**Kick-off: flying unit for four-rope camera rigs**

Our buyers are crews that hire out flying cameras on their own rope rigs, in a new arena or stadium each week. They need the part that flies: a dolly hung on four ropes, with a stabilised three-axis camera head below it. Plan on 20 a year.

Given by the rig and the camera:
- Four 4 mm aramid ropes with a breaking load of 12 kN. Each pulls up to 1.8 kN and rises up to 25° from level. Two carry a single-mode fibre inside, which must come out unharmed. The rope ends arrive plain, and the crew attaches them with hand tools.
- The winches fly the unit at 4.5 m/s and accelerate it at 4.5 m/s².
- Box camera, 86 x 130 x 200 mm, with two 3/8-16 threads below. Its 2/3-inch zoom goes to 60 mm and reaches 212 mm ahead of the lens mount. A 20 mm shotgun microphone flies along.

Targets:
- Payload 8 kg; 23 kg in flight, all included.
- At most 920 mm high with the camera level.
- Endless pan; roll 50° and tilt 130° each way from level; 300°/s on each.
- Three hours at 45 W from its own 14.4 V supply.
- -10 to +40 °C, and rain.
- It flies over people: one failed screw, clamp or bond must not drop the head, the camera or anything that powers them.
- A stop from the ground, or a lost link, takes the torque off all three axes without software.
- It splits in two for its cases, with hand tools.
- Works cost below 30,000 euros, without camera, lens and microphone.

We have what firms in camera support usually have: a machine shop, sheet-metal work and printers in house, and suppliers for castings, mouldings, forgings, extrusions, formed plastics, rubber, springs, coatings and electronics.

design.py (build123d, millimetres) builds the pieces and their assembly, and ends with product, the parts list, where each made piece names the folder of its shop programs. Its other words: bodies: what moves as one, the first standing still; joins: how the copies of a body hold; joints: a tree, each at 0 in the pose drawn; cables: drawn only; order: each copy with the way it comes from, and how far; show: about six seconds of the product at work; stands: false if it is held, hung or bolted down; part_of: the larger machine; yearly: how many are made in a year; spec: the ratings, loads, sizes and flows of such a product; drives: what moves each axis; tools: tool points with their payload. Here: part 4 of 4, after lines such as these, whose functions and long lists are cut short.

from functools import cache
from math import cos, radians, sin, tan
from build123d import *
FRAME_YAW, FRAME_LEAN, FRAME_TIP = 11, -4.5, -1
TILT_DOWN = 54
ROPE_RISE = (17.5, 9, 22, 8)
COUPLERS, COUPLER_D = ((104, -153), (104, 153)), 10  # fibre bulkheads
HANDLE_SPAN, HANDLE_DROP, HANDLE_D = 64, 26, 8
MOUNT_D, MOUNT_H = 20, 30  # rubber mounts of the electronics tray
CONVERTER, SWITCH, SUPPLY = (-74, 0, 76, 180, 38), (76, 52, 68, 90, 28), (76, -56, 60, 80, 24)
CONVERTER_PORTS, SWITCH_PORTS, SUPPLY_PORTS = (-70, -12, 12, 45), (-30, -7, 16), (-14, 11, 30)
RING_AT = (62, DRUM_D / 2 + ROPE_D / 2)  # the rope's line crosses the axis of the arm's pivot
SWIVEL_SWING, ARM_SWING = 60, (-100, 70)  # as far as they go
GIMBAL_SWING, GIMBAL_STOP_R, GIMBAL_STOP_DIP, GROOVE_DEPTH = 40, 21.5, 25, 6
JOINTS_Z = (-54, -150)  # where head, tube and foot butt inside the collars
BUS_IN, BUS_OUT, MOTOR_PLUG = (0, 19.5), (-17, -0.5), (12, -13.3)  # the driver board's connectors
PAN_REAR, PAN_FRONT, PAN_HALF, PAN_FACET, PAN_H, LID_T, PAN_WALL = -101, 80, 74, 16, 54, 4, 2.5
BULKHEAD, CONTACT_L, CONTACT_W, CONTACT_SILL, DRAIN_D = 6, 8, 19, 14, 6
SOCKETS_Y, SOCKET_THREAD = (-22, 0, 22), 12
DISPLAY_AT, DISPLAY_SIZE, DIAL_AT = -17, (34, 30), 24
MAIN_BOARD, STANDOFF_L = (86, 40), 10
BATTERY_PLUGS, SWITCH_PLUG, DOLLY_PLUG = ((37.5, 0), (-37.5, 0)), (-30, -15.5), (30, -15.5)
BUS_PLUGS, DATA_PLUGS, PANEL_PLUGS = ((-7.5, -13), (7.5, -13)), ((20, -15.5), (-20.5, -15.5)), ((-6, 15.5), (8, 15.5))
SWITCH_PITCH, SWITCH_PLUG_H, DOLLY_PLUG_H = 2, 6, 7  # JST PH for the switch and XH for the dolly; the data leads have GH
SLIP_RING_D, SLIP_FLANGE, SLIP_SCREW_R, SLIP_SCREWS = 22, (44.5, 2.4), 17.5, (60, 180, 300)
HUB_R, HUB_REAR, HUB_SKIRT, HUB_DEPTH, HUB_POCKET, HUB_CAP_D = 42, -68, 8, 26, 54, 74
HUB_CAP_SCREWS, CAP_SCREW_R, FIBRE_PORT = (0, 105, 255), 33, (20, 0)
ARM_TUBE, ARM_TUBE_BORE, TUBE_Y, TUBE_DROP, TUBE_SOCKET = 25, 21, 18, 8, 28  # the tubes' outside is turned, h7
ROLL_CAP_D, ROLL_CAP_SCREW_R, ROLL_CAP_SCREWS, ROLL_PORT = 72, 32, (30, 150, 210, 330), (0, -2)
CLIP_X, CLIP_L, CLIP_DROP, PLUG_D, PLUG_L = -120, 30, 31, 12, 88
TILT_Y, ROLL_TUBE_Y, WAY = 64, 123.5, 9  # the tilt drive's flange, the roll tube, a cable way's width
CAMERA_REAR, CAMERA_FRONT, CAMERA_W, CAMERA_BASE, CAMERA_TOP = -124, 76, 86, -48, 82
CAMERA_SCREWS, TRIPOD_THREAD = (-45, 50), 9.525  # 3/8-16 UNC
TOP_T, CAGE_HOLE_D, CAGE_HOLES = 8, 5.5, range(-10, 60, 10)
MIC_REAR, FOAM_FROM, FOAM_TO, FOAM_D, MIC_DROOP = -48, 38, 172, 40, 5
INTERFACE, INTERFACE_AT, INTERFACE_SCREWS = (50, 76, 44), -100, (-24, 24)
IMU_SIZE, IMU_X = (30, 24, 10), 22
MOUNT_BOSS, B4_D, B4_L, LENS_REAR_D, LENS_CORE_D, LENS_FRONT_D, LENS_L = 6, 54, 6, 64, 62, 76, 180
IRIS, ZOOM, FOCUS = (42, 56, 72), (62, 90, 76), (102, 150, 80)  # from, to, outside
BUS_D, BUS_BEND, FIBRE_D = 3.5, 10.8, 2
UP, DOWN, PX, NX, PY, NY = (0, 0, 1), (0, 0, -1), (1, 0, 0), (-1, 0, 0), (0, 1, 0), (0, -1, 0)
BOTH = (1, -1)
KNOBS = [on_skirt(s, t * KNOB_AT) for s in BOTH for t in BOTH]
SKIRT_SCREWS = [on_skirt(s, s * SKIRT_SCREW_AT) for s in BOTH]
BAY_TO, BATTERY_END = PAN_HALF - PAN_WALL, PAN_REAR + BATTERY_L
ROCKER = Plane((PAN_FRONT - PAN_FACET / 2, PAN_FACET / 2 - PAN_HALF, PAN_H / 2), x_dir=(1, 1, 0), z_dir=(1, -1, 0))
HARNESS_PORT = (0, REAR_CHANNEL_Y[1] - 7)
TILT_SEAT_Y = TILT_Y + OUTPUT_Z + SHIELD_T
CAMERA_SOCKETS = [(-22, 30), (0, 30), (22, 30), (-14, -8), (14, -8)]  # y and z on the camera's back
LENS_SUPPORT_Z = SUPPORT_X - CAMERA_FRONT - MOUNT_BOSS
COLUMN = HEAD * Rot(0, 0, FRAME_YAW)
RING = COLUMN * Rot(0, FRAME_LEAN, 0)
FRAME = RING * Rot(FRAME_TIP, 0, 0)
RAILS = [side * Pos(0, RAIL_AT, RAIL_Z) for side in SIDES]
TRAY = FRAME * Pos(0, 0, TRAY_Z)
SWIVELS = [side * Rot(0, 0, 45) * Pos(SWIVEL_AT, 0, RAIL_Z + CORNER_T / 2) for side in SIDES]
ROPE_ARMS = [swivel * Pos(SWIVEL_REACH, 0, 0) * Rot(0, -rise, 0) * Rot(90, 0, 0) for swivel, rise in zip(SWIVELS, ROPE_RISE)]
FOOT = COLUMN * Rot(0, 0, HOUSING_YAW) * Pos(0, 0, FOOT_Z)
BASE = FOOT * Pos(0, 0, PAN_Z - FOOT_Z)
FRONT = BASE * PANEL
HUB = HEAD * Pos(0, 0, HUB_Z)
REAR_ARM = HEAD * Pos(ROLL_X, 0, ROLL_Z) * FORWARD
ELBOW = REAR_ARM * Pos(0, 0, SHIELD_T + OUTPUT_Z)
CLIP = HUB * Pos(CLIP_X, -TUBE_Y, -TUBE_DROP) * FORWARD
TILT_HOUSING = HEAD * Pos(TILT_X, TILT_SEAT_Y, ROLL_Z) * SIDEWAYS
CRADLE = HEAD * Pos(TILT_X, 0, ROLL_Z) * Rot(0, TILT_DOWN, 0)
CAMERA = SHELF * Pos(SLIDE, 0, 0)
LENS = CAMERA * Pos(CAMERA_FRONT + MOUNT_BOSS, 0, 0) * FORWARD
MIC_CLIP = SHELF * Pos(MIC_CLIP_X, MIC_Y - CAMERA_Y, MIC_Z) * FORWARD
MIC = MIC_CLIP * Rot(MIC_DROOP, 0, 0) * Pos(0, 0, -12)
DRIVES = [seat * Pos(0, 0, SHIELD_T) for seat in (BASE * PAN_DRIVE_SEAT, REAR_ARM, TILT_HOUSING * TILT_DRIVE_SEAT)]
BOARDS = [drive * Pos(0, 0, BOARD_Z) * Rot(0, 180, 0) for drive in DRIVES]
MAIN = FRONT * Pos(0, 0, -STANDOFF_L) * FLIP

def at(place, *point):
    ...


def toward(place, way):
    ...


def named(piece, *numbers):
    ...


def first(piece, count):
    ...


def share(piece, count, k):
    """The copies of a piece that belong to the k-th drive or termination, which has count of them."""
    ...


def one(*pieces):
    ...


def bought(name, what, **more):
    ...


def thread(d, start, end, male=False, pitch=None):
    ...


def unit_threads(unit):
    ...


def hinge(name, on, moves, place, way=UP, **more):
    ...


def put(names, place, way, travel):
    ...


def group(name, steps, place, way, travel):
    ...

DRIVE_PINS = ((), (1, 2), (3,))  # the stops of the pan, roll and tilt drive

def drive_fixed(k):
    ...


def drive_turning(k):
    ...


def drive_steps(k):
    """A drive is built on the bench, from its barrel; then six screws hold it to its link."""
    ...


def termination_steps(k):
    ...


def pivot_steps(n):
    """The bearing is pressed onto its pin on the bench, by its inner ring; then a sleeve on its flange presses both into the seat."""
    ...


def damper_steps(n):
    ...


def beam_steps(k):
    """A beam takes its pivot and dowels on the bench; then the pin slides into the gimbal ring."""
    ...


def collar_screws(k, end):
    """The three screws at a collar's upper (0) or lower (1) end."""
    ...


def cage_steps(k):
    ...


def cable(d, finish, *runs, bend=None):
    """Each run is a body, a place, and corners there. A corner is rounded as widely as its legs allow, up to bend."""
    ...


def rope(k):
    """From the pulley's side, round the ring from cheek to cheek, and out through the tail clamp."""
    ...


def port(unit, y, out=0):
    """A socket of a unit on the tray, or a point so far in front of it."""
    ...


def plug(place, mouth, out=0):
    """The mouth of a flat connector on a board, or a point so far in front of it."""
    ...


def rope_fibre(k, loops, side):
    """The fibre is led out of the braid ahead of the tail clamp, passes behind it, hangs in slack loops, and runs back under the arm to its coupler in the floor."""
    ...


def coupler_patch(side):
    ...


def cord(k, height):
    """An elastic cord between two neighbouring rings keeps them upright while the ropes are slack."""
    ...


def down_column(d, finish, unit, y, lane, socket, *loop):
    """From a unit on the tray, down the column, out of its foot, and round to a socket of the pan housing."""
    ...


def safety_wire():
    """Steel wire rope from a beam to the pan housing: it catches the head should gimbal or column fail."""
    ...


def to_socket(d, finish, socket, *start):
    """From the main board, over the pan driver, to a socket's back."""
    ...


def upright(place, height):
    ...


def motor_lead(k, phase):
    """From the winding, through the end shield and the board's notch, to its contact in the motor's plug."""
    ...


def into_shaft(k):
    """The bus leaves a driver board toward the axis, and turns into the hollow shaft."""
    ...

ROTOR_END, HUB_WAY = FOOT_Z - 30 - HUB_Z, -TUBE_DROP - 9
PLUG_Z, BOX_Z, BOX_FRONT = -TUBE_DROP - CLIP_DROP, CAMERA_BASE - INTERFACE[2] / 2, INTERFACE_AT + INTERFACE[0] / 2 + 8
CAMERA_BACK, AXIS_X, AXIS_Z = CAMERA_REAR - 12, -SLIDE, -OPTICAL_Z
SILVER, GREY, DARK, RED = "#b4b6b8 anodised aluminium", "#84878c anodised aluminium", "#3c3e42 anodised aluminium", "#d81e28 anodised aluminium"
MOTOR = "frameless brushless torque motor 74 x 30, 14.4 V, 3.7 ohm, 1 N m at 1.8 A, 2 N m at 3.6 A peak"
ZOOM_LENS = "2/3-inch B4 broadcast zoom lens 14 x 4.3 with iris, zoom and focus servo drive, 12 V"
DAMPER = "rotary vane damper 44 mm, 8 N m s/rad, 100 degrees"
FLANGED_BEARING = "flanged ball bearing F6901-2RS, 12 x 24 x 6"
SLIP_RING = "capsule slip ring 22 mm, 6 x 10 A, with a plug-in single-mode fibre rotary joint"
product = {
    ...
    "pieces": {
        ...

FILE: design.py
        **{name: {"bought": f"hardened dowel pin ISO 8734 {size}", "material": "stainless steel 420", "finish": "stainless steel"}
           for name, size in (("Barrel pin", "6x12"), ("Gimbal stop", "6x16"))},
        **bought("Stop buffer", "polyurethane buffer sleeve 6 x 11 x 5.5, 90 Shore A", finish="black rubber", material="rubber PU", grams=0.5),
        **bought("Stop pad", "rubber buffer pad 30 x 9 x 4", finish="black rubber", material="rubber EPDM", grams=1.3),
        **bought("Wave spring", "wave spring for a 37 mm bore, 3 high free, 120 N at 1.5", finish="stainless steel", material="stainless steel 301", grams=1.1, flexible=True),
        **bought("Retaining ring", "single-turn spiral retaining ring for a 37 mm bore", finish="stainless steel", material="stainless steel 301", grams=1.5, flexible=True),
        **bought("Safety eye", "swaged eye terminal M5 for 3 mm wire rope", finish="stainless steel", material="stainless steel 316", grams=5),
        **bought("Tie mount", "self-adhesive cable tie mount 16 x 16", finish="grey plastic", material="PA6", grams=0.8),
        **bought("Keeper screw", "knurled thumb screw M4 x 10 with a nylon locking patch", finish="stainless steel", grams=5, threads=[thread(4, (0, 0, 0), (0, 0, -10), True)]),
        **bought("Shaft seal", "split cable seal for a 14 mm hole", finish="black rubber", material="rubber EPDM", grams=1),
        **bought("Clip liner", "rubber liner 1.5 for a 20 mm microphone clip", finish="black rubber", material="rubber EPDM", grams=2.6),
        **bought("Gimbal bearing outer", FLANGED_BEARING, finish="steel", grams=8), **bought("Gimbal bearing inner", FLANGED_BEARING, finish="steel", grams=4),
        **bought("Pivot bush", "PTFE-lined plain bush 10 x 12 x 10", material="phosphor bronze", finish="bronze"),
        **bought("Spring pin", "slotted spring pin 2 x 10", finish="stainless steel", material="stainless steel 420", grams=0.2),
        **bought("Port bush", "split cable seal for an 18 mm hole, four ways", finish="black rubber", material="rubber EPDM", grams=3.5),
        **bought("Key", "parallel key DIN 6885 A 3x3x10", material="steel C45", finish="steel"),
        **bought("Stator", MOTOR, finish="copper", grams=410), **bought("Rotor", MOTOR, finish="steel", grams=98),
        **bought("Encoder ring", "diametral ring magnet 38 x 26 x 4, sintered NdFeB N38", finish="nickel", grams=18),
        **bought("Damper case", DAMPER, finish="zinc steel", grams=95), **bought("Damper rotor", DAMPER, finish="steel", grams=15),
        **bought("Slip ring case", SLIP_RING, finish="black plastic", grams=45), **bought("Slip ring rotor", SLIP_RING, finish="steel", grams=20),
        **bought("Handle", "aluminium bow handle 64 mm, M4", finish=SILVER, grams=14, threads=[thread(4, (s * HANDLE_SPAN / 2, 0, 0), (s * HANDLE_SPAN / 2, 0, -9)) for s in BOTH]),
        **bought("Cover knob", "star knob 20, M5 x 10 with a nylon locking patch", finish="#2f8fd0 plastic", grams=6, threads=[thread(5, (0, 0, 0), (0, 0, -10), True)]),
        **bought("Plate lock", "star knob 24, M6 x 25 with a nylon locking patch", finish="black plastic", grams=12, threads=[thread(6, (0, 0, 0), (0, 0, -25), True)]),
        **bought("Rubber mount", "vibration mount 20 x 30, M4 stud and M4 socket", finish="black rubber", grams=18,
                 threads=[thread(4, (0, 0, 0), (0, 0, -8), True), thread(4, (0, 0, MOUNT_H), (0, 0, MOUNT_H - 8))]),
        **bought("Fibre coupler", "single-mode fibre bulkhead coupler with its plugs", finish="steel", grams=12, threads=[thread(COUPLER_D, (0, 0, 0), (0, 0, 9), True, 0.75)]),
        **bought("Fibre converter", "fibre converter for video, Ethernet, serial and one contact closure, 12 V 8 W", finish="black paint", grams=560, threads=unit_threads(CONVERTER)),
        **bought("Network switch", "Ethernet switch, 12 V 2 W", finish="dark grey paint", grams=190, threads=unit_threads(SWITCH)),
        **bought("DC converter", "DC converter 9 to 18 V in, 12 V 30 W out", finish="aluminium", grams=160, threads=unit_threads(SUPPLY)),
        **bought("Battery", "lithium-ion battery pack 14.4 V 72 Wh with protection and thermistor", finish="black plastic", material="PC", grams=380),
        **bought("Battery contact", "battery blade connector 15 A", finish="black plastic", grams=10,
                 threads=[thread(3, (0, 0, PAN_H / 2 - CONTACT_SILL + z), (0, -8, PAN_H / 2 - CONTACT_SILL + z)) for z in (-7, 7)]),
        **bought("Socket", "keyed push-pull panel socket M12 x 1 with its plug", finish="chrome", grams=18, threads=[thread(SOCKET_THREAD, (0, 0, 0), (0, 0, -7), True, 1)]),
        **bought("Power switch", "SWITCH rocker"),
        **bought("Display", "OLED display module 1.5 inch, 3.3 V", finish="black glass", grams=10),
        **bought("Dial encoder", "rotary encoder with push button and knob", finish="steel", grams=7, threads=[thread(10, (0, 0, 0), (0, 0, 8.5), True, 0.75)]),
        **bought("Dial", "rotary encoder with push button and knob", finish="dark grey plastic", grams=4),
        **bought("Grommet", "split cable grommet for a 9 mm hole in 1.5 mm sheet", finish="black rubber", material="rubber EPDM", grams=0.4),
        **bought("Lead bush", "insulating cable bush 6 x 5 x 3", finish="white plastic", material="PA6", grams=0.1),
        **bought("Fibre connector", "in-line LC fibre coupler in a sealed sleeve", finish="chrome", grams=35),
        **bought("Inertial sensor", "inertial measurement unit with CAN, 5 to 24 V", finish="black plastic", grams=14),
        **bought("Camera", "2/3-inch broadcast box camera with fibre output, 11 to 17 V 24 W", finish="#4a4c4e paint", grams=2200,
                 threads=[thread(TRIPOD_THREAD, (x, 0, CAMERA_BASE), (x, 0, CAMERA_BASE + 10), False, 1.588) for x in CAMERA_SCREWS]
                 + [thread(4, (INTERFACE_AT, y, CAMERA_BASE), (INTERFACE_AT, y, CAMERA_BASE + 8)) for y in INTERFACE_SCREWS]),
        **bought("Interface box", "camera interface with power outputs, lens control and CAN terminator, 11 to 17 V", finish="#b4b6b8 paint", grams=260),
        **bought("Camera screw", "camera screw 3/8-16 x 18", finish="stainless steel", grams=15, threads=[thread(TRIPOD_THREAD, (0, 0, 0), (0, 0, -18), True, 1.588)]),
        **bought("Lens barrel", ZOOM_LENS, finish="#8c8f92 paint", grams=1150,
                 threads=[thread(4, (0, -LENS_REAR_D / 2, LENS_SUPPORT_Z), (0, 6 - LENS_REAR_D / 2, LENS_SUPPORT_Z))]),
        **bought("Lens drive", ZOOM_LENS, finish="#a4a7aa plastic", grams=380),
        **bought("Iris ring", ZOOM_LENS, finish="#707376 plastic", grams=30), **bought("Zoom ring", ZOOM_LENS, finish="#8c8f92 plastic", grams=60),
        **bought("Focus ring", ZOOM_LENS, finish="#8c8f92 plastic", grams=100), **bought("Front element", ZOOM_LENS, finish="clear", material="glass", grams=45),
        **bought("Hood", ZOOM_LENS, finish="#a4a7aa plastic", grams=100),
        **bought("Microphone", "shotgun microphone with XLR plug and foam windscreen", finish="#9a9da0 paint", grams=150),
        **bought("Windscreen", "shotgun microphone with XLR plug and foam windscreen", finish="#58595b foam", material="foam", grams=8),
    },
    "bodies": {
        "frame": first("Rail", 4),
        **{f"swivel {n}": [f"{piece}-{n}" for piece in ("Swivel", "Rope pin", "Pin washer", "Pin nut", "Spring pin")] + share("Pivot bush", 2, n + 1) for n in range(1, 5)},
        **{f"rope arm {k + 1}": [f"{piece}-{k + 5}" for piece in ("Rope pin", "Pin washer", "Pin nut", "Spring pin")]
           + [n for piece, count in (("Cheek", 2), ("Rope ring", 1), ("Ring screw", 12), ("Tail clamp", 1), ("Tail screw", 6)) for n in share(piece, count, k)] for k in range(4)},
        "gimbal ring": one("Gimbal ring") + first("Gimbal stop", 4) + first("Stop buffer", 4) + share("Damper screw", 4, 1) + named("Gimbal bearing outer", 3, 4) + named("Damper case", 3, 4)
        + [n for piece in ("Stop pad", "Cross screw", "Gimbal pin", "Gimbal bearing inner", "Damper rotor") for n in first(piece, 2)],
        "column": one("Column head", "Column tube", "Column foot", "Port bush", "Pan housing", "Pan lid", "Slip ring case", "Power switch", "Front panel", "Display", "Dial encoder", "Dial nut", "Dial", "Main board")
        + [n for piece in ("Gimbal pin", "Cross screw", "Gimbal bearing inner", "Damper rotor") for n in named(piece, 3, 4)] + ["Safety eye-2", "Safety screw-2"]
        + [n for piece in ("Collar", "Foot dowel", "Battery", "Battery contact", "Battery keeper", "Keeper screw") for n in first(piece, 2)]
        + [n for piece in ("Foot screw", "Lid screw", "Contact screw", "Panel screw", "Standoff", "Main board screw") for n in first(piece, 4)]
        + first("Collar screw", 12) + first("Slip ring screw", 3) + first("Socket", 3) + drive_fixed(0),
        "pan arm": one("Pan hub", "Hub cap", "Slip ring rotor", "Coupling ring", "Connector clip", "Fibre connector", "Clip screw", "Clip nut", "Rear arm", "Rear cover", "Roll cap")
        + first("Hub cap screw", 3) + first("Clamp screw", 4) + named("Lock screw", 5, 6) + first("Upper tube", 2) + first("Tube plug", 2) + first("Rear clamp screw", 4)
        + first("Rear cover screw", 8) + first("Roll cap screw", 4) + first("Grommet", 3) + drive_turning(0) + drive_fixed(1),
        "roll arm": one("Elbow", "Elbow cap", "Roll tube", "Tilt housing", "Tilt cap") + named("Clamp screw", 5, 6) + first("Lock screw", 4) + first("Elbow cap screw", 2)
        + first("Tilt cap screw", 7) + drive_turning(1) + drive_fixed(2),
        "cradle": one("Tilt bracket", "Shaft seal", "Shelf", "Saddle", "Plate lock", "Camera plate", "Camera", "Top plate", "Inertial sensor", "Lens support", "Lens barrel", "Lens drive",
                      "Front element", "Hood", "Interface box", "Lens screw", "Microphone clip", "Clip liner", "Microphone screw", "Microphone", "Windscreen") + ["Clip nut-2", "Clip nut-3", "Microphone screw-2", "Tie mount-3"]
        + [n for piece in ("Cage side", "Cage rod", "Safety catch", "Camera screw", "Sensor screw", "Interface screw", "Weight spacer", "Support screw", "Clip insert", "Clip bolt") for n in first(piece, 2)]
        + [n for piece in ("Shelf bolt", "Shelf washer", "Spacer screw", "Rod block") for n in first(piece, 4)]
        + first("Cage screw", 8) + first("Rod screw", 8) + first("Weight", 8) + first("Weight screw", 8) + drive_turning(2),
        "iris ring": ["Iris ring-1"], "zoom ring": ["Zoom ring-1"], "focus ring": ["Focus ring-1"],
    },
    "joins": [
        # The coupling ring only grips by its squeeze, and pulls out with the lid
        *[[f"{a}-{n}", f"{b}-{n}", how] for n in (1, 2, 3) for a, b, how in (
            ("Stator", "Barrel", "glue"), ("Rotor", "Rotor hub", "glue"), ("Encoder ring", "Shaft nut", "glue"),
            ("Flange dowel", "Drive shaft", "press"), ("Lead bush", "End shield", "glue"), ("Nut pin", "Shaft nut", "press"), ("Retaining ring", "End shield", "snap"))],
        *[[f"Drive bearing outer-{2 * n}", f"End shield-{n}", "press"] for n in (1, 2, 3)],
        *[[f"Drive bearing inner-{n}", f"Drive shaft-{(n + 1) // 2}", "press"] for n in range(1, 7)],
        *[[f"Barrel pin-{n}", f"Barrel-{k + 1}", "press"] for k, pins in enumerate(DRIVE_PINS) for n in pins],
        *[[f"Drive buffer-{n}", f"Barrel pin-{n}", "glue"] for pins in DRIVE_PINS for n in pins],
        *[[f"Stop buffer-{n}", f"Gimbal stop-{n}", "press"] for n in range(1, 5)],
        *[[f"Beam dowel-{n}", f"Beam-{(n + 1) // 2}", "press"] for n in range(1, 5)],
        *[[name, "Pan housing-1", "press"] for name in first("Foot dowel", 2)],
        *[[f"Spring pin-{n}", f"Rope pin-{n}", "press"] for n in range(1, 9)],
        # Threadlocker goes under the pin's head only, clear of the bushes
        *[[f"Rope pin-{n}", f"Swivel-{n}" if n < 5 else f"Cheek-{2 * n - 9}", "glue"] for n in range(1, 9)],
        *[[name, "Gimbal ring-1", "glue"] for name in first("Stop pad", 2)], *[[name, "Cover-1", "glue"] for name in first("Tie mount", 2)],
        ["Tie mount-3", "Interface box-1", "glue"],
        *[[f"Gimbal bearing outer-{n}", seat, "press"] for n, seat in enumerate(first("Beam", 2) + 2 * ["Gimbal ring-1"], 1)],
        *[[f"Gimbal bearing inner-{n}", f"Gimbal pin-{n}", "press"] for n in range(1, 5)],
        *[[name, "Gimbal ring-1", "press"] for name in first("Gimbal stop", 4)],
        *[[f"Pivot bush-{n}", seat, "press"] for n, seat in enumerate(first("Corner plate", 4) + sorted(2 * first("Swivel", 4)), 1)],
        *[[name, "Front panel-1", "press"] for name in first("Standoff", 4)],
        *[[name, "Pan housing-1", "snap"] for name in first("Battery", 2) + ["Power switch-1"]],
        ["Display-1", "Front panel-1", "glue"], ["Port bush-1", "Column foot-1", "glue"], *[["Coupling ring-1", seat, "press"] for seat in one("Slip ring rotor", "Drive shaft")],
        *[[tube, holder, "clamp"] for tube in first("Upper tube", 2) for holder in ("Pan hub-1", "Rear arm-1")],
        *[[f"Rod block-{n}", f"Cage rod-{(n + 1) // 2}", "glue"] for n in range(1, 5)], ["Shaft seal-1", "Tilt bracket-1", "press"],
        ["Connector clip-1", "Upper tube-2", "clamp"], ["Fibre connector-1", "Connector clip-1", "clamp"],
        ["Roll tube-1", "Elbow-1", "clamp"], ["Roll tube-1", "Tilt housing-1", "glue"],
        ["Clip liner-1", "Microphone clip-1", "glue"], ["Microphone-1", "Clip liner-1", "clamp"],
        *[[f"Grommet-{n}", sheet, "snap"] for n, sheet in enumerate(one("Hub cap", "Rear cover", "Roll cap"), 1)],
        *[[name, "Microphone clip-1", "press"] for name in first("Clip insert", 2)],
    ],
    "joints": [
        # Nothing sets these ten: the ropes' pull lines up the swivels and arms, and the head's weight keeps the column plumb
        *[hinge(f"rope swivel {k + 1}", "frame", f"swivel {k + 1}", SWIVELS[k], range=[-SWIVEL_SWING, SWIVEL_SWING], holds_by="load") for k in range(4)],
        *[hinge(f"rope rise {k + 1}", f"swivel {k + 1}", f"rope arm {k + 1}", ROPE_ARMS[k], range=[a - ROPE_RISE[k] for a in ARM_SWING], holds_by="load") for k in range(4)],
        hinge("gimbal x", "frame", "gimbal ring", RING, PX, range=[FRAME_TIP - GIMBAL_SWING, FRAME_TIP + GIMBAL_SWING], holds_by="load"),
        hinge("gimbal y", "gimbal ring", "column", RING, PY, range=[FRAME_LEAN - GIMBAL_SWING, FRAME_LEAN + GIMBAL_SWING], holds_by="load"),
        hinge("pan", "column", "pan arm", DRIVES[0], DOWN),
        hinge("roll", "pan arm", "roll arm", DRIVES[1], range=[-60, 60]),
        # The head's own range, which a short lens can use. For this lens the operator sets the upper soft limit at 50 degrees up:
        # there the hood stays clear of the pan housing and its cable loops all round
        hinge("tilt", "roll arm", "cradle", DRIVES[2], range=[TILT_DOWN - 145, TILT_DOWN + 145]),
        *[hinge(name, "cradle", f"{name} ring", LENS * Pos(0, 0, sum(size[:2]) / 2), range=[-turn / 2, turn / 2]) for name, size, turn in (("iris", IRIS, 80), ("zoom", ZOOM, 90), ("focus", FOCUS, 120))],
    ],
    "drives": [
        *[{"joint": joint, "by": [f"Stator-{n}", f"Rotor-{n}"], "rated": 1.0, "peak": 2.0, "speed": 360, "brake": False} for n, joint in enumerate(("pan", "roll", "tilt"), 1)],
        *[{"joint": name, "by": ["Lens drive-1", f"{name.title()} ring-1"], "rated": 0.2, "peak": 0.4, "speed": 90} for name in ("iris", "zoom", "focus")],
    ],
    "tools": [{"on": "Camera plate-1", "at": at(CRADLE, 0, 0, 0), "payload_kg": 8}],
    # Supply. Two packs of 14.4 V, each of which can carry all: 3 A in flight, 8.4 A with three drives at their rating, 13.8 A at their peak.
    #   They join through ideal diodes on the main board (J1, J2, three contacts a pole), where three rails start, each behind its own fuse:
    #   Pan rail, 3.7 A at most: 5 A fuse, MOSFET, J5, bus to the pan driver.
    #   Arm rail, 9.2 A at most: 10 A fuse, MOSFET, J6, slip ring, bus to the roll driver, the tilt driver and the interface box.
    #   Dolly rail, 0.9 A: 2 A fuse, power switch (J3), J4 and the left socket to the DC converter, whose 12 V feed the fibre converter and the network switch.
    #   The bus is 2 x 0.5 mm2 a pole on two contacts each, and a CAN pair, loose cores that twist in the shafts; it is drawn as one cable
    #   Logic, 3.3 V, 0.2 A: a step-down converter on each board. The CAN bus has a terminator on the main board and one in the interface box.
    # Pan, roll and tilt motor, 1.8 A and 3.6 A at peak: J3 of each one's driver board (3.8 A), by its three leads. No axis has a brake.
    # Encoders: the sensor on each driver board reads its shaft's ring magnet, and needs no cable.
    # Inertial sensor, lens drive and camera: a cable each from the interface box. Microphone: the camera's audio input.
    # Stop: both MOSFETs conduct only while the fibre converter holds its contact shut (J8, in the RS-485 cable). The stop buttons on the ground,
    #   a broken fibre or the power switch open it and so cut all drives, with no controller in between. Display and dial: J9 and J10.
    # Signals: a fibre in each of two ropes ends at the fibre converter, which gives the main board RS-485 and, through the switch, Ethernet;
    #   the video comes up from the camera on a fibre of its own, through the tilt and roll shafts and the slip ring's rotary joint.
    "cables": [
        # The ropes are drawn round through their tail clamps, which squeeze them to 2.2 mm
        *[rope(k) for k in range(4)], *[cord(k, height) for k, height in ((0, 8), (1, 12), (1, 0), (2, 8), (3, 8))], safety_wire(),
        rope_fibre(1, [(185, 73, -1), (225, 104, 5), (284, 92, 5), (286, 8, 5), (180, 8, 8), (184, 88, 10), (264, 84, 12), (258, 6, 19)], 1),
        rope_fibre(2, [(170, 73, -1), (250, 62, 7), (240, 6, 19)], -1), *[coupler_patch(side) for side in BOTH],
        *[cable(d, finish, ("frame", TRAY, port(a, p), port(a, p, 16), port(b, q, 16), port(b, q))) for d, finish, a, p, b, q in (
            (3, "red plastic", SUPPLY, SUPPLY_PORTS[0], CONVERTER, CONVERTER_PORTS[0]), (3.5, "blue plastic", SWITCH, SWITCH_PORTS[1], CONVERTER, CONVERTER_PORTS[3]))],
        cable(3, "red plastic", ("frame", TRAY, port(SUPPLY, SUPPLY_PORTS[1]), port(SUPPLY, SUPPLY_PORTS[1], 14), (24, -20, 42), (20, 44, 42), port(SWITCH, SWITCH_PORTS[2], 14), port(SWITCH, SWITCH_PORTS[2]))),
        down_column(3, "grey plastic", CONVERTER, CONVERTER_PORTS[1], (-4, -4), 0, (-152, SOCKETS_Y[0], -4), (-148, SOCKETS_Y[0], -31)),
        down_column(3.5, "grey plastic", SWITCH, SWITCH_PORTS[0], (4, 4), 1, (-148, 0, 2), (-148, 0, -31)),
        down_column(3, "grey plastic", SUPPLY, SUPPLY_PORTS[2], (4, -4), 2, (-152, SOCKETS_Y[2], -10), (-145, SOCKETS_Y[2], -31)),
        cable(FIBRE_D, "yellow plastic", ("frame", TRAY, port(CONVERTER, CONVERTER_PORTS[2]), port(CONVERTER, CONVERTER_PORTS[2], 14), (-5, 4, 0)),
              ("column", COLUMN, (-4, 4, 0), (-4, 4, JOINTS_Z[1])), ("column", FOOT, (9, 0, 70), (9, 0, 40), (7, 0, 26))),
        to_socket(3, "grey plastic", 0, upright(DATA_PLUGS[1], 4.2), upright(DATA_PLUGS[1], 20)),
        to_socket(3.5, "blue plastic", 1, upright(DATA_PLUGS[0], 4.2), upright(DATA_PLUGS[0], 20)),
        to_socket(2.5, "red plastic", 2, upright(DOLLY_PLUG, DOLLY_PLUG_H), upright(DOLLY_PLUG, 12), (21, -22, 21)),
        *[cable(3, "red plastic", ("column", BASE, (BATTERY_END + CONTACT_L, s * 56, 48), (66.5, s * 54, 48)), ("column", MAIN, plug(place, (s, 0), 9), plug(place, (s, 0))))
          for s, place in zip(BOTH, BATTERY_PLUGS)],
        *[cable(1.2, "red plastic", ("column", BASE * ROCKER.location, (0, s * 3.5, -17), (0, s * 3.5, -20)), ("column", BASE, (58, -42, PAN_H / 2 + s * 3.5)),
                ("column", MAIN, *[upright((SWITCH_PLUG[0] - s * SWITCH_PITCH / 2, SWITCH_PLUG[1]), z) for z in (12, SWITCH_PLUG_H)])) for s in BOTH],
        cable(1.2, "grey plastic", ("column", MAIN, (PANEL_PLUGS[0][0], 12.5, -2), (PANEL_PLUGS[0][0], 8, -2), (DISPLAY_AT, 2, -2), (DISPLAY_AT, 2, 3 - STANDOFF_L))),
        cable(1.2, "grey plastic", ("column", MAIN, (PANEL_PLUGS[1][0], 12.5, -2), (PANEL_PLUGS[1][0], 0, -3), (DIAL_AT - 7, 0, -6.5))),
        cable(BUS_D, "black plastic", ("column", MAIN, upright(BUS_PLUGS[0], 8.5), upright(BUS_PLUGS[0], 22)), ("column", BOARDS[0], plug(BUS_IN, PY, 9), plug(BUS_IN, PY))),
        cable(BUS_D, "black plastic", ("column", MAIN, upright(BUS_PLUGS[1], 8.5), upright(BUS_PLUGS[1], 22)), ("column", BASE, (30, 3, PAN_H - 2.5), (SLIP_RING_D / 2, 0, PAN_H - 2.5))),
        *[motor_lead(k, phase) for k in range(3) for phase in (-1, 0, 1)],
        cable(BUS_D, "black plastic", ("pan arm", HUB, (0, 2, ROTOR_END), (0, 2, HUB_WAY), (HUB_REAR - 20, 0, HUB_WAY)),
              ("pan arm", REAR_ARM, (*HARNESS_PORT, 42), (*HARNESS_PORT, -14)), ("pan arm", BOARDS[1], plug(BUS_IN, PY)), bend=12),
        cable(BUS_D, "black plastic", into_shaft(1), ("roll arm", ELBOW, (-1, 2, 10), (ROLL_TUBE_Y, 2, 10)),
              ("roll arm", TILT_HOUSING, (-44, 2, TILT_SEAT_Y - ROLL_TUBE_Y)), ("roll arm", BOARDS[2], plug(BUS_IN, PY, 9), plug(BUS_IN, PY)), bend=BUS_BEND),
        cable(BUS_D, "black plastic", into_shaft(2),
              ("cradle", CAMERA, (AXIS_X - 2, 95, AXIS_Z), (AXIS_X - 2, 62, AXIS_Z), (-4, 64, -54), (-60, 64, -58), (INTERFACE_AT, 62, BOX_Z), (INTERFACE_AT, INTERFACE[1] / 2 + 8, BOX_Z)), bend=BUS_BEND),
        cable(FIBRE_D, "grey plastic", ("pan arm", HUB, (0, -2, ROTOR_END), (0, -2, -16), (*FIBRE_PORT, -16), (*FIBRE_PORT, -29), (*FIBRE_PORT, -38), (-40, -TUBE_Y, -37), (-58, -TUBE_Y, PLUG_Z), (CLIP_X + PLUG_L / 2, -TUBE_Y, PLUG_Z))),
        cable(FIBRE_D, "light grey plastic", ("pan arm", HUB, (CLIP_X - PLUG_L / 2, -TUBE_Y, PLUG_Z), (-177, -TUBE_Y, PLUG_Z)),
              ("pan arm", REAR_ARM, (-40, 160, 18), (-36, 120, -22), (-22, 40, -33), (-12, -30, -27), (-9, -58, -18), (-4, -54, -58), (*ROLL_PORT, -58), (*ROLL_PORT, 0)),
              ("roll arm", ELBOW, (0, -2, 0), (0, -2, 9), (10, -2, 9), (ROLL_TUBE_Y - 12, -2, 9), (ROLL_TUBE_Y, -2, 9), (ROLL_TUBE_Y, -2, 22)),
              ("roll arm", TILT_HOUSING, (-60, -2, TILT_SEAT_Y - ROLL_TUBE_Y), (-44, -2, TILT_SEAT_Y - ROLL_TUBE_Y), (-34, -3, -23), (2, 0, -23), (2, 0, 0)),
              ("cradle", CAMERA, (AXIS_X + 2, 95, AXIS_Z), (AXIS_X + 2, 77, AXIS_Z), (AXIS_X + 2, 56, AXIS_Z), (2, 56, -54), (-104, 55, -52), (-152, 40, -20), (-152, *CAMERA_SOCKETS[4]), (CAMERA_BACK, *CAMERA_SOCKETS[4])), bend=27),
        cable(4, "grey plastic", ("cradle", CAMERA, (INTERFACE_AT - INTERFACE[0] / 2 - 8, 0, BOX_Z), (-147, 0, BOX_Z), (-150, *CAMERA_SOCKETS[3]), (CAMERA_BACK, *CAMERA_SOCKETS[3]))),
        cable(4, "light grey plastic", ("cradle", MIC, (0, 0, MIC_REAR - 34), (0, 0, MIC_REAR - 46)),
              ("cradle", CAMERA, (-112, -43.8, -82), (-112, -43.8, -62), (-144, -43.8, -35), (-152, *CAMERA_SOCKETS[0]), (CAMERA_BACK, *CAMERA_SOCKETS[0]))),
        cable(4, "white plastic", ("cradle", CAMERA, (IMU_X + IMU_SIZE[0] / 2, 0, CAMERA_TOP + TOP_T + 5), (66, 0, 96), (68, -65, 99), (58, -57, 62), (8, -56, 22), (12, -56, -40),
                                   (-22, -60, -64), (-46, -28, BOX_Z), (BOX_FRONT, -28, BOX_Z))),
        cable(4, "light grey plastic", ("cradle", LENS, (-60, -35, 80), (-60, -80, 76)),
              ("cradle", CAMERA, (140, -50, -112), (100, -22, -102), (50, -19, -96), (-30, -19, -95), (-50, -12, BOX_Z), (BOX_FRONT, -12, BOX_Z))),
    ],
    "order": [
        {"put": ["Gimbal ring-1"]}, put(first("Stop pad", 2), RING, DOWN, 15),
        *[put(share(piece, 2, k), RING, way, 16) for piece in ("Gimbal stop", "Stop buffer") for k, way in enumerate((PX, NX))],
        put("Column head-1", COLUMN, DOWN, 35), *pivot_steps(3), *pivot_steps(4), *damper_steps(3), *damper_steps(4), *beam_steps(0), *beam_steps(1),
        *[put(f"Rail-{k + 1}", RAILS[k], PY, 25) for k in range(4)],
        *[put(share("Beam screw", 4, k), RAILS[2 * k], PY, 30) for k in (0, 1)],
        put(first("Handle", 2) + first("Corner plate", 4), FRAME, DOWN, 20), put(first("Handle screw", 4), FRAME, UP, 35),
        put(first("Floor", 2), FRAME, UP, 30), put(first("Floor screw", 4) + first("Cover post", 4) + first("Rubber mount", 4) + ["Safety eye-1"], FRAME, UP, 25),
        put("Safety screw-1", FRAME, UP, 20),
        put(first("Corner bolt", 16) + first("Fibre coupler", 2), FRAME, DOWN, 40), put(first("Corner nut", 8) + first("Coupler nut", 2), FRAME, UP, 25),
        *group("electronics", [{"put": ["Tray-1"]}, put(one("Fibre converter", "Network switch", "DC converter"), FRAME, UP, 20), put(first("Unit screw", 12), FRAME, DOWN, 12)], FRAME, UP, 30),
        put(first("Tray screw", 4), FRAME, UP, 50),
        *[step for k in range(4) for step in termination_steps(k)],
        put("Collar-1", COLUMN, DOWN, 25), *collar_screws(0, 0), put("Column tube-1", COLUMN, DOWN, 25), *collar_screws(0, 1),
        put("Collar-2", COLUMN, DOWN, 25), *collar_screws(1, 0),
        *group("head", [
            {"put": ["Pan housing-1"]}, *drive_steps(0),
            put(first("Battery contact", 2), BASE, UP, 45), *[put(share("Contact screw", 2, k), BASE, way, 12) for k, way in enumerate((PY, NY))], put(first("Socket", 3), BASE, NX, 20),
            put("Power switch-1", BASE * ROCKER.location, UP, 22), put(first("Foot dowel", 2), BASE, UP, 12), put("Pan lid-1", BASE, UP, 14), put(first("Lid screw", 4), BASE, UP, 14),
            *group("slip ring", [{"put": one("Slip ring case", "Slip ring rotor")}, put("Coupling ring-1", BASE, DOWN, 8)], BASE, UP, 35), put(first("Slip ring screw", 3), BASE, UP, 32),
            *group("panel", [{"put": ["Front panel-1"]}, put(first("Standoff", 4), FRONT, UP, 16), put(one("Display", "Dial encoder"), FRONT, DOWN, 16),
                             put("Dial nut-1", FRONT, UP, 14), put("Dial-1", FRONT, UP, 14), put("Main board-1", FRONT, DOWN, 10), put(first("Main board screw", 4), FRONT, DOWN, 10)], FRONT, UP, 30),
            put(first("Panel screw", 4), FRONT, UP, 12),
            put("Column foot-1", BASE, UP, 32), put("Port bush-1", BASE, NX, 15), put(first("Foot screw", 4) + ["Safety eye-2"], BASE, UP, 35), put("Safety screw-2", BASE, UP, 20),
            put("Pan hub-1", HUB, DOWN, 15), put(share("Flange screw", 4, 0), HUB, DOWN, 45), put("Hub cap-1", HUB, DOWN, 8), put(first("Hub cap screw", 3), HUB, DOWN, 10),
            put("Grommet-1", HUB, DOWN, 6),
            put(first("Upper tube", 2), HUB, NX, 35), put(first("Clamp screw", 4) + named("Lock screw", 5, 6), HUB, DOWN, 32),
            put("Connector clip-1", HUB, NX, 130), put("Fibre connector-1", HUB, NX, 70), put("Clip screw-1", CLIP, PX, 25), put("Clip nut-1", CLIP, NX, 10),
            put("Rear arm-1", HUB, NX, 50), put(first("Rear clamp screw", 4), HUB, UP, 35), put(first("Tube plug", 2), HUB, NX, 15),
            *drive_steps(1), {"put": ["Rear cover-1"], "path": [[10, 0, 0], [0, 0, 5], [0, 90, 0]]}, put(first("Rear cover screw", 8) + ["Grommet-2"], HUB, PX, 10),
            put("Roll cap-1", HUB, NX, 8), put(first("Roll cap screw", 4) + ["Grommet-3"], HUB, NX, 10),
            put("Elbow-1", HUB, PX, 15), put(share("Flange screw", 4, 1), HUB, PX, 30), put("Elbow cap-1", HUB, PX, 8), put(first("Elbow cap screw", 2), HUB, PX, 10),
            *group("roll arm", [
                {"put": ["Tilt housing-1"]}, put("Roll tube-1", HUB, NX, 35), put(named("Lock screw", 3, 4), HUB, NY, 14),
                *drive_steps(2), put("Tilt cap-1", HUB, PY, 8), put(first("Tilt cap screw", 7), HUB, PY, 10),
                put("Tilt bracket-1", HUB, NY, 12), put(share("Flange screw", 4, 2), HUB, NY, 20), put("Shaft seal-1", HUB, NY, 12),
                put("Shelf-1", HUB, NY, 12), put(first("Shelf washer", 2), HUB, PY, 5), put(first("Shelf bolt", 2), HUB, PY, 24),
                put("Saddle-1", CAMERA, UP, 10), put(named("Shelf washer", 3, 4), CAMERA, DOWN, 5), put(named("Shelf bolt", 3, 4), CAMERA, DOWN, 24),
                *group("microphone", [{"put": ["Microphone clip-1"]}, put(first("Clip insert", 2), CAMERA, UP, 10), put("Clip liner-1", MIC, UP, 30),
                                      put(one("Microphone", "Windscreen"), MIC, UP, 120), put(first("Microphone screw", 2), MIC_CLIP, PX, 28), put(named("Clip nut", 2, 3), MIC_CLIP, NX, 10)], CAMERA, DOWN, 20),
                put(first("Clip bolt", 2), CAMERA, UP, 25),
                *group("camera", [
                    {"put": ["Camera plate-1"]}, put("Lens support-1", CAMERA, PX, 15), put(first("Support screw", 2), CAMERA, PX, 24), put("Camera-1", CAMERA, UP, 15),
                    put(first("Camera screw", 2), CAMERA, DOWN, 30), put("Top plate-1", CAMERA, UP, 10),
                    put("Inertial sensor-1", CAMERA, UP, 10), put(first("Sensor screw", 2), CAMERA, UP, 20), *cage_steps(0), *cage_steps(1),
                    put("Interface box-1", CAMERA, DOWN, 15), put(first("Interface screw", 2), CAMERA, DOWN, 55),
                    put("Tie mount-3", CAMERA, NY, 15)], CAMERA, NX, 200),
                put(first("Safety catch", 2) + ["Plate lock-1"], CAMERA, DOWN, 28)], HUB, PX, 35),
            put("Lock screw-2", HUB, DOWN, 14), put(named("Clamp screw", 5, 6) + ["Lock screw-1"], HUB, UP, 30),
            put(one("Lens barrel", "Iris ring", "Zoom ring", "Focus ring", "Lens drive", "Front element", "Hood"), CAMERA, PX, 45), put("Lens screw-1", CAMERA, DOWN, 40),
        ], COLUMN, DOWN, 25),
        *collar_screws(1, 1), put(first("Battery", 2), BASE, NX, 155), put(first("Battery keeper", 2), BASE, NX, 8), put(first("Keeper screw", 2), BASE, NX, 14),
        *group("cover", [{"put": ["Cover-1"]}, *[put(name, FRAME * SKIRT_SCREWS[k], way, 14) for k in (0, 1)
                                                for name, way in ((f"Skirt screw-{k + 1}", UP), (f"Skirt nut-{k + 1}", DOWN), (f"Tie mount-{k + 1}", UP))]], FRAME, UP, 100),
        *[put(f"Cover knob-{k + 1}", FRAME * KNOBS[k], UP, 14) for k in range(4)],
    ],
    "show": [
        {"move": {"tilt": 54, "pan": -60, "focus": 30}, "seconds": 1.2},
        {"move": {"pan": 120, "tilt": 30, "roll": 25, "zoom": 40, "gimbal x": 8, "gimbal y": -8}, "seconds": 1.6},
        {"move": {"pan": 270, "tilt": -20, "roll": -40, "zoom": -40, "iris": 30, "gimbal x": -6, "gimbal y": 6}, "seconds": 1.8},
        {"move": {"pan": 360, "tilt": 0, "roll": 0, "zoom": 0, "focus": 0, "iris": 0, "gimbal x": 0, "gimbal y": 0}, "seconds": 1.4},
    ],
    "spec": {"grams": 23000, "volts": 14.4, "watts": 45, "run_hours": 3,
             "loads": [{"on": "Rope ring-1", "newtons": 1800, "way": toward(ROPE_ARMS[0], PX), "at": at(ROPE_ARMS[0], RING_AT[0], 0, 0)}]},
}
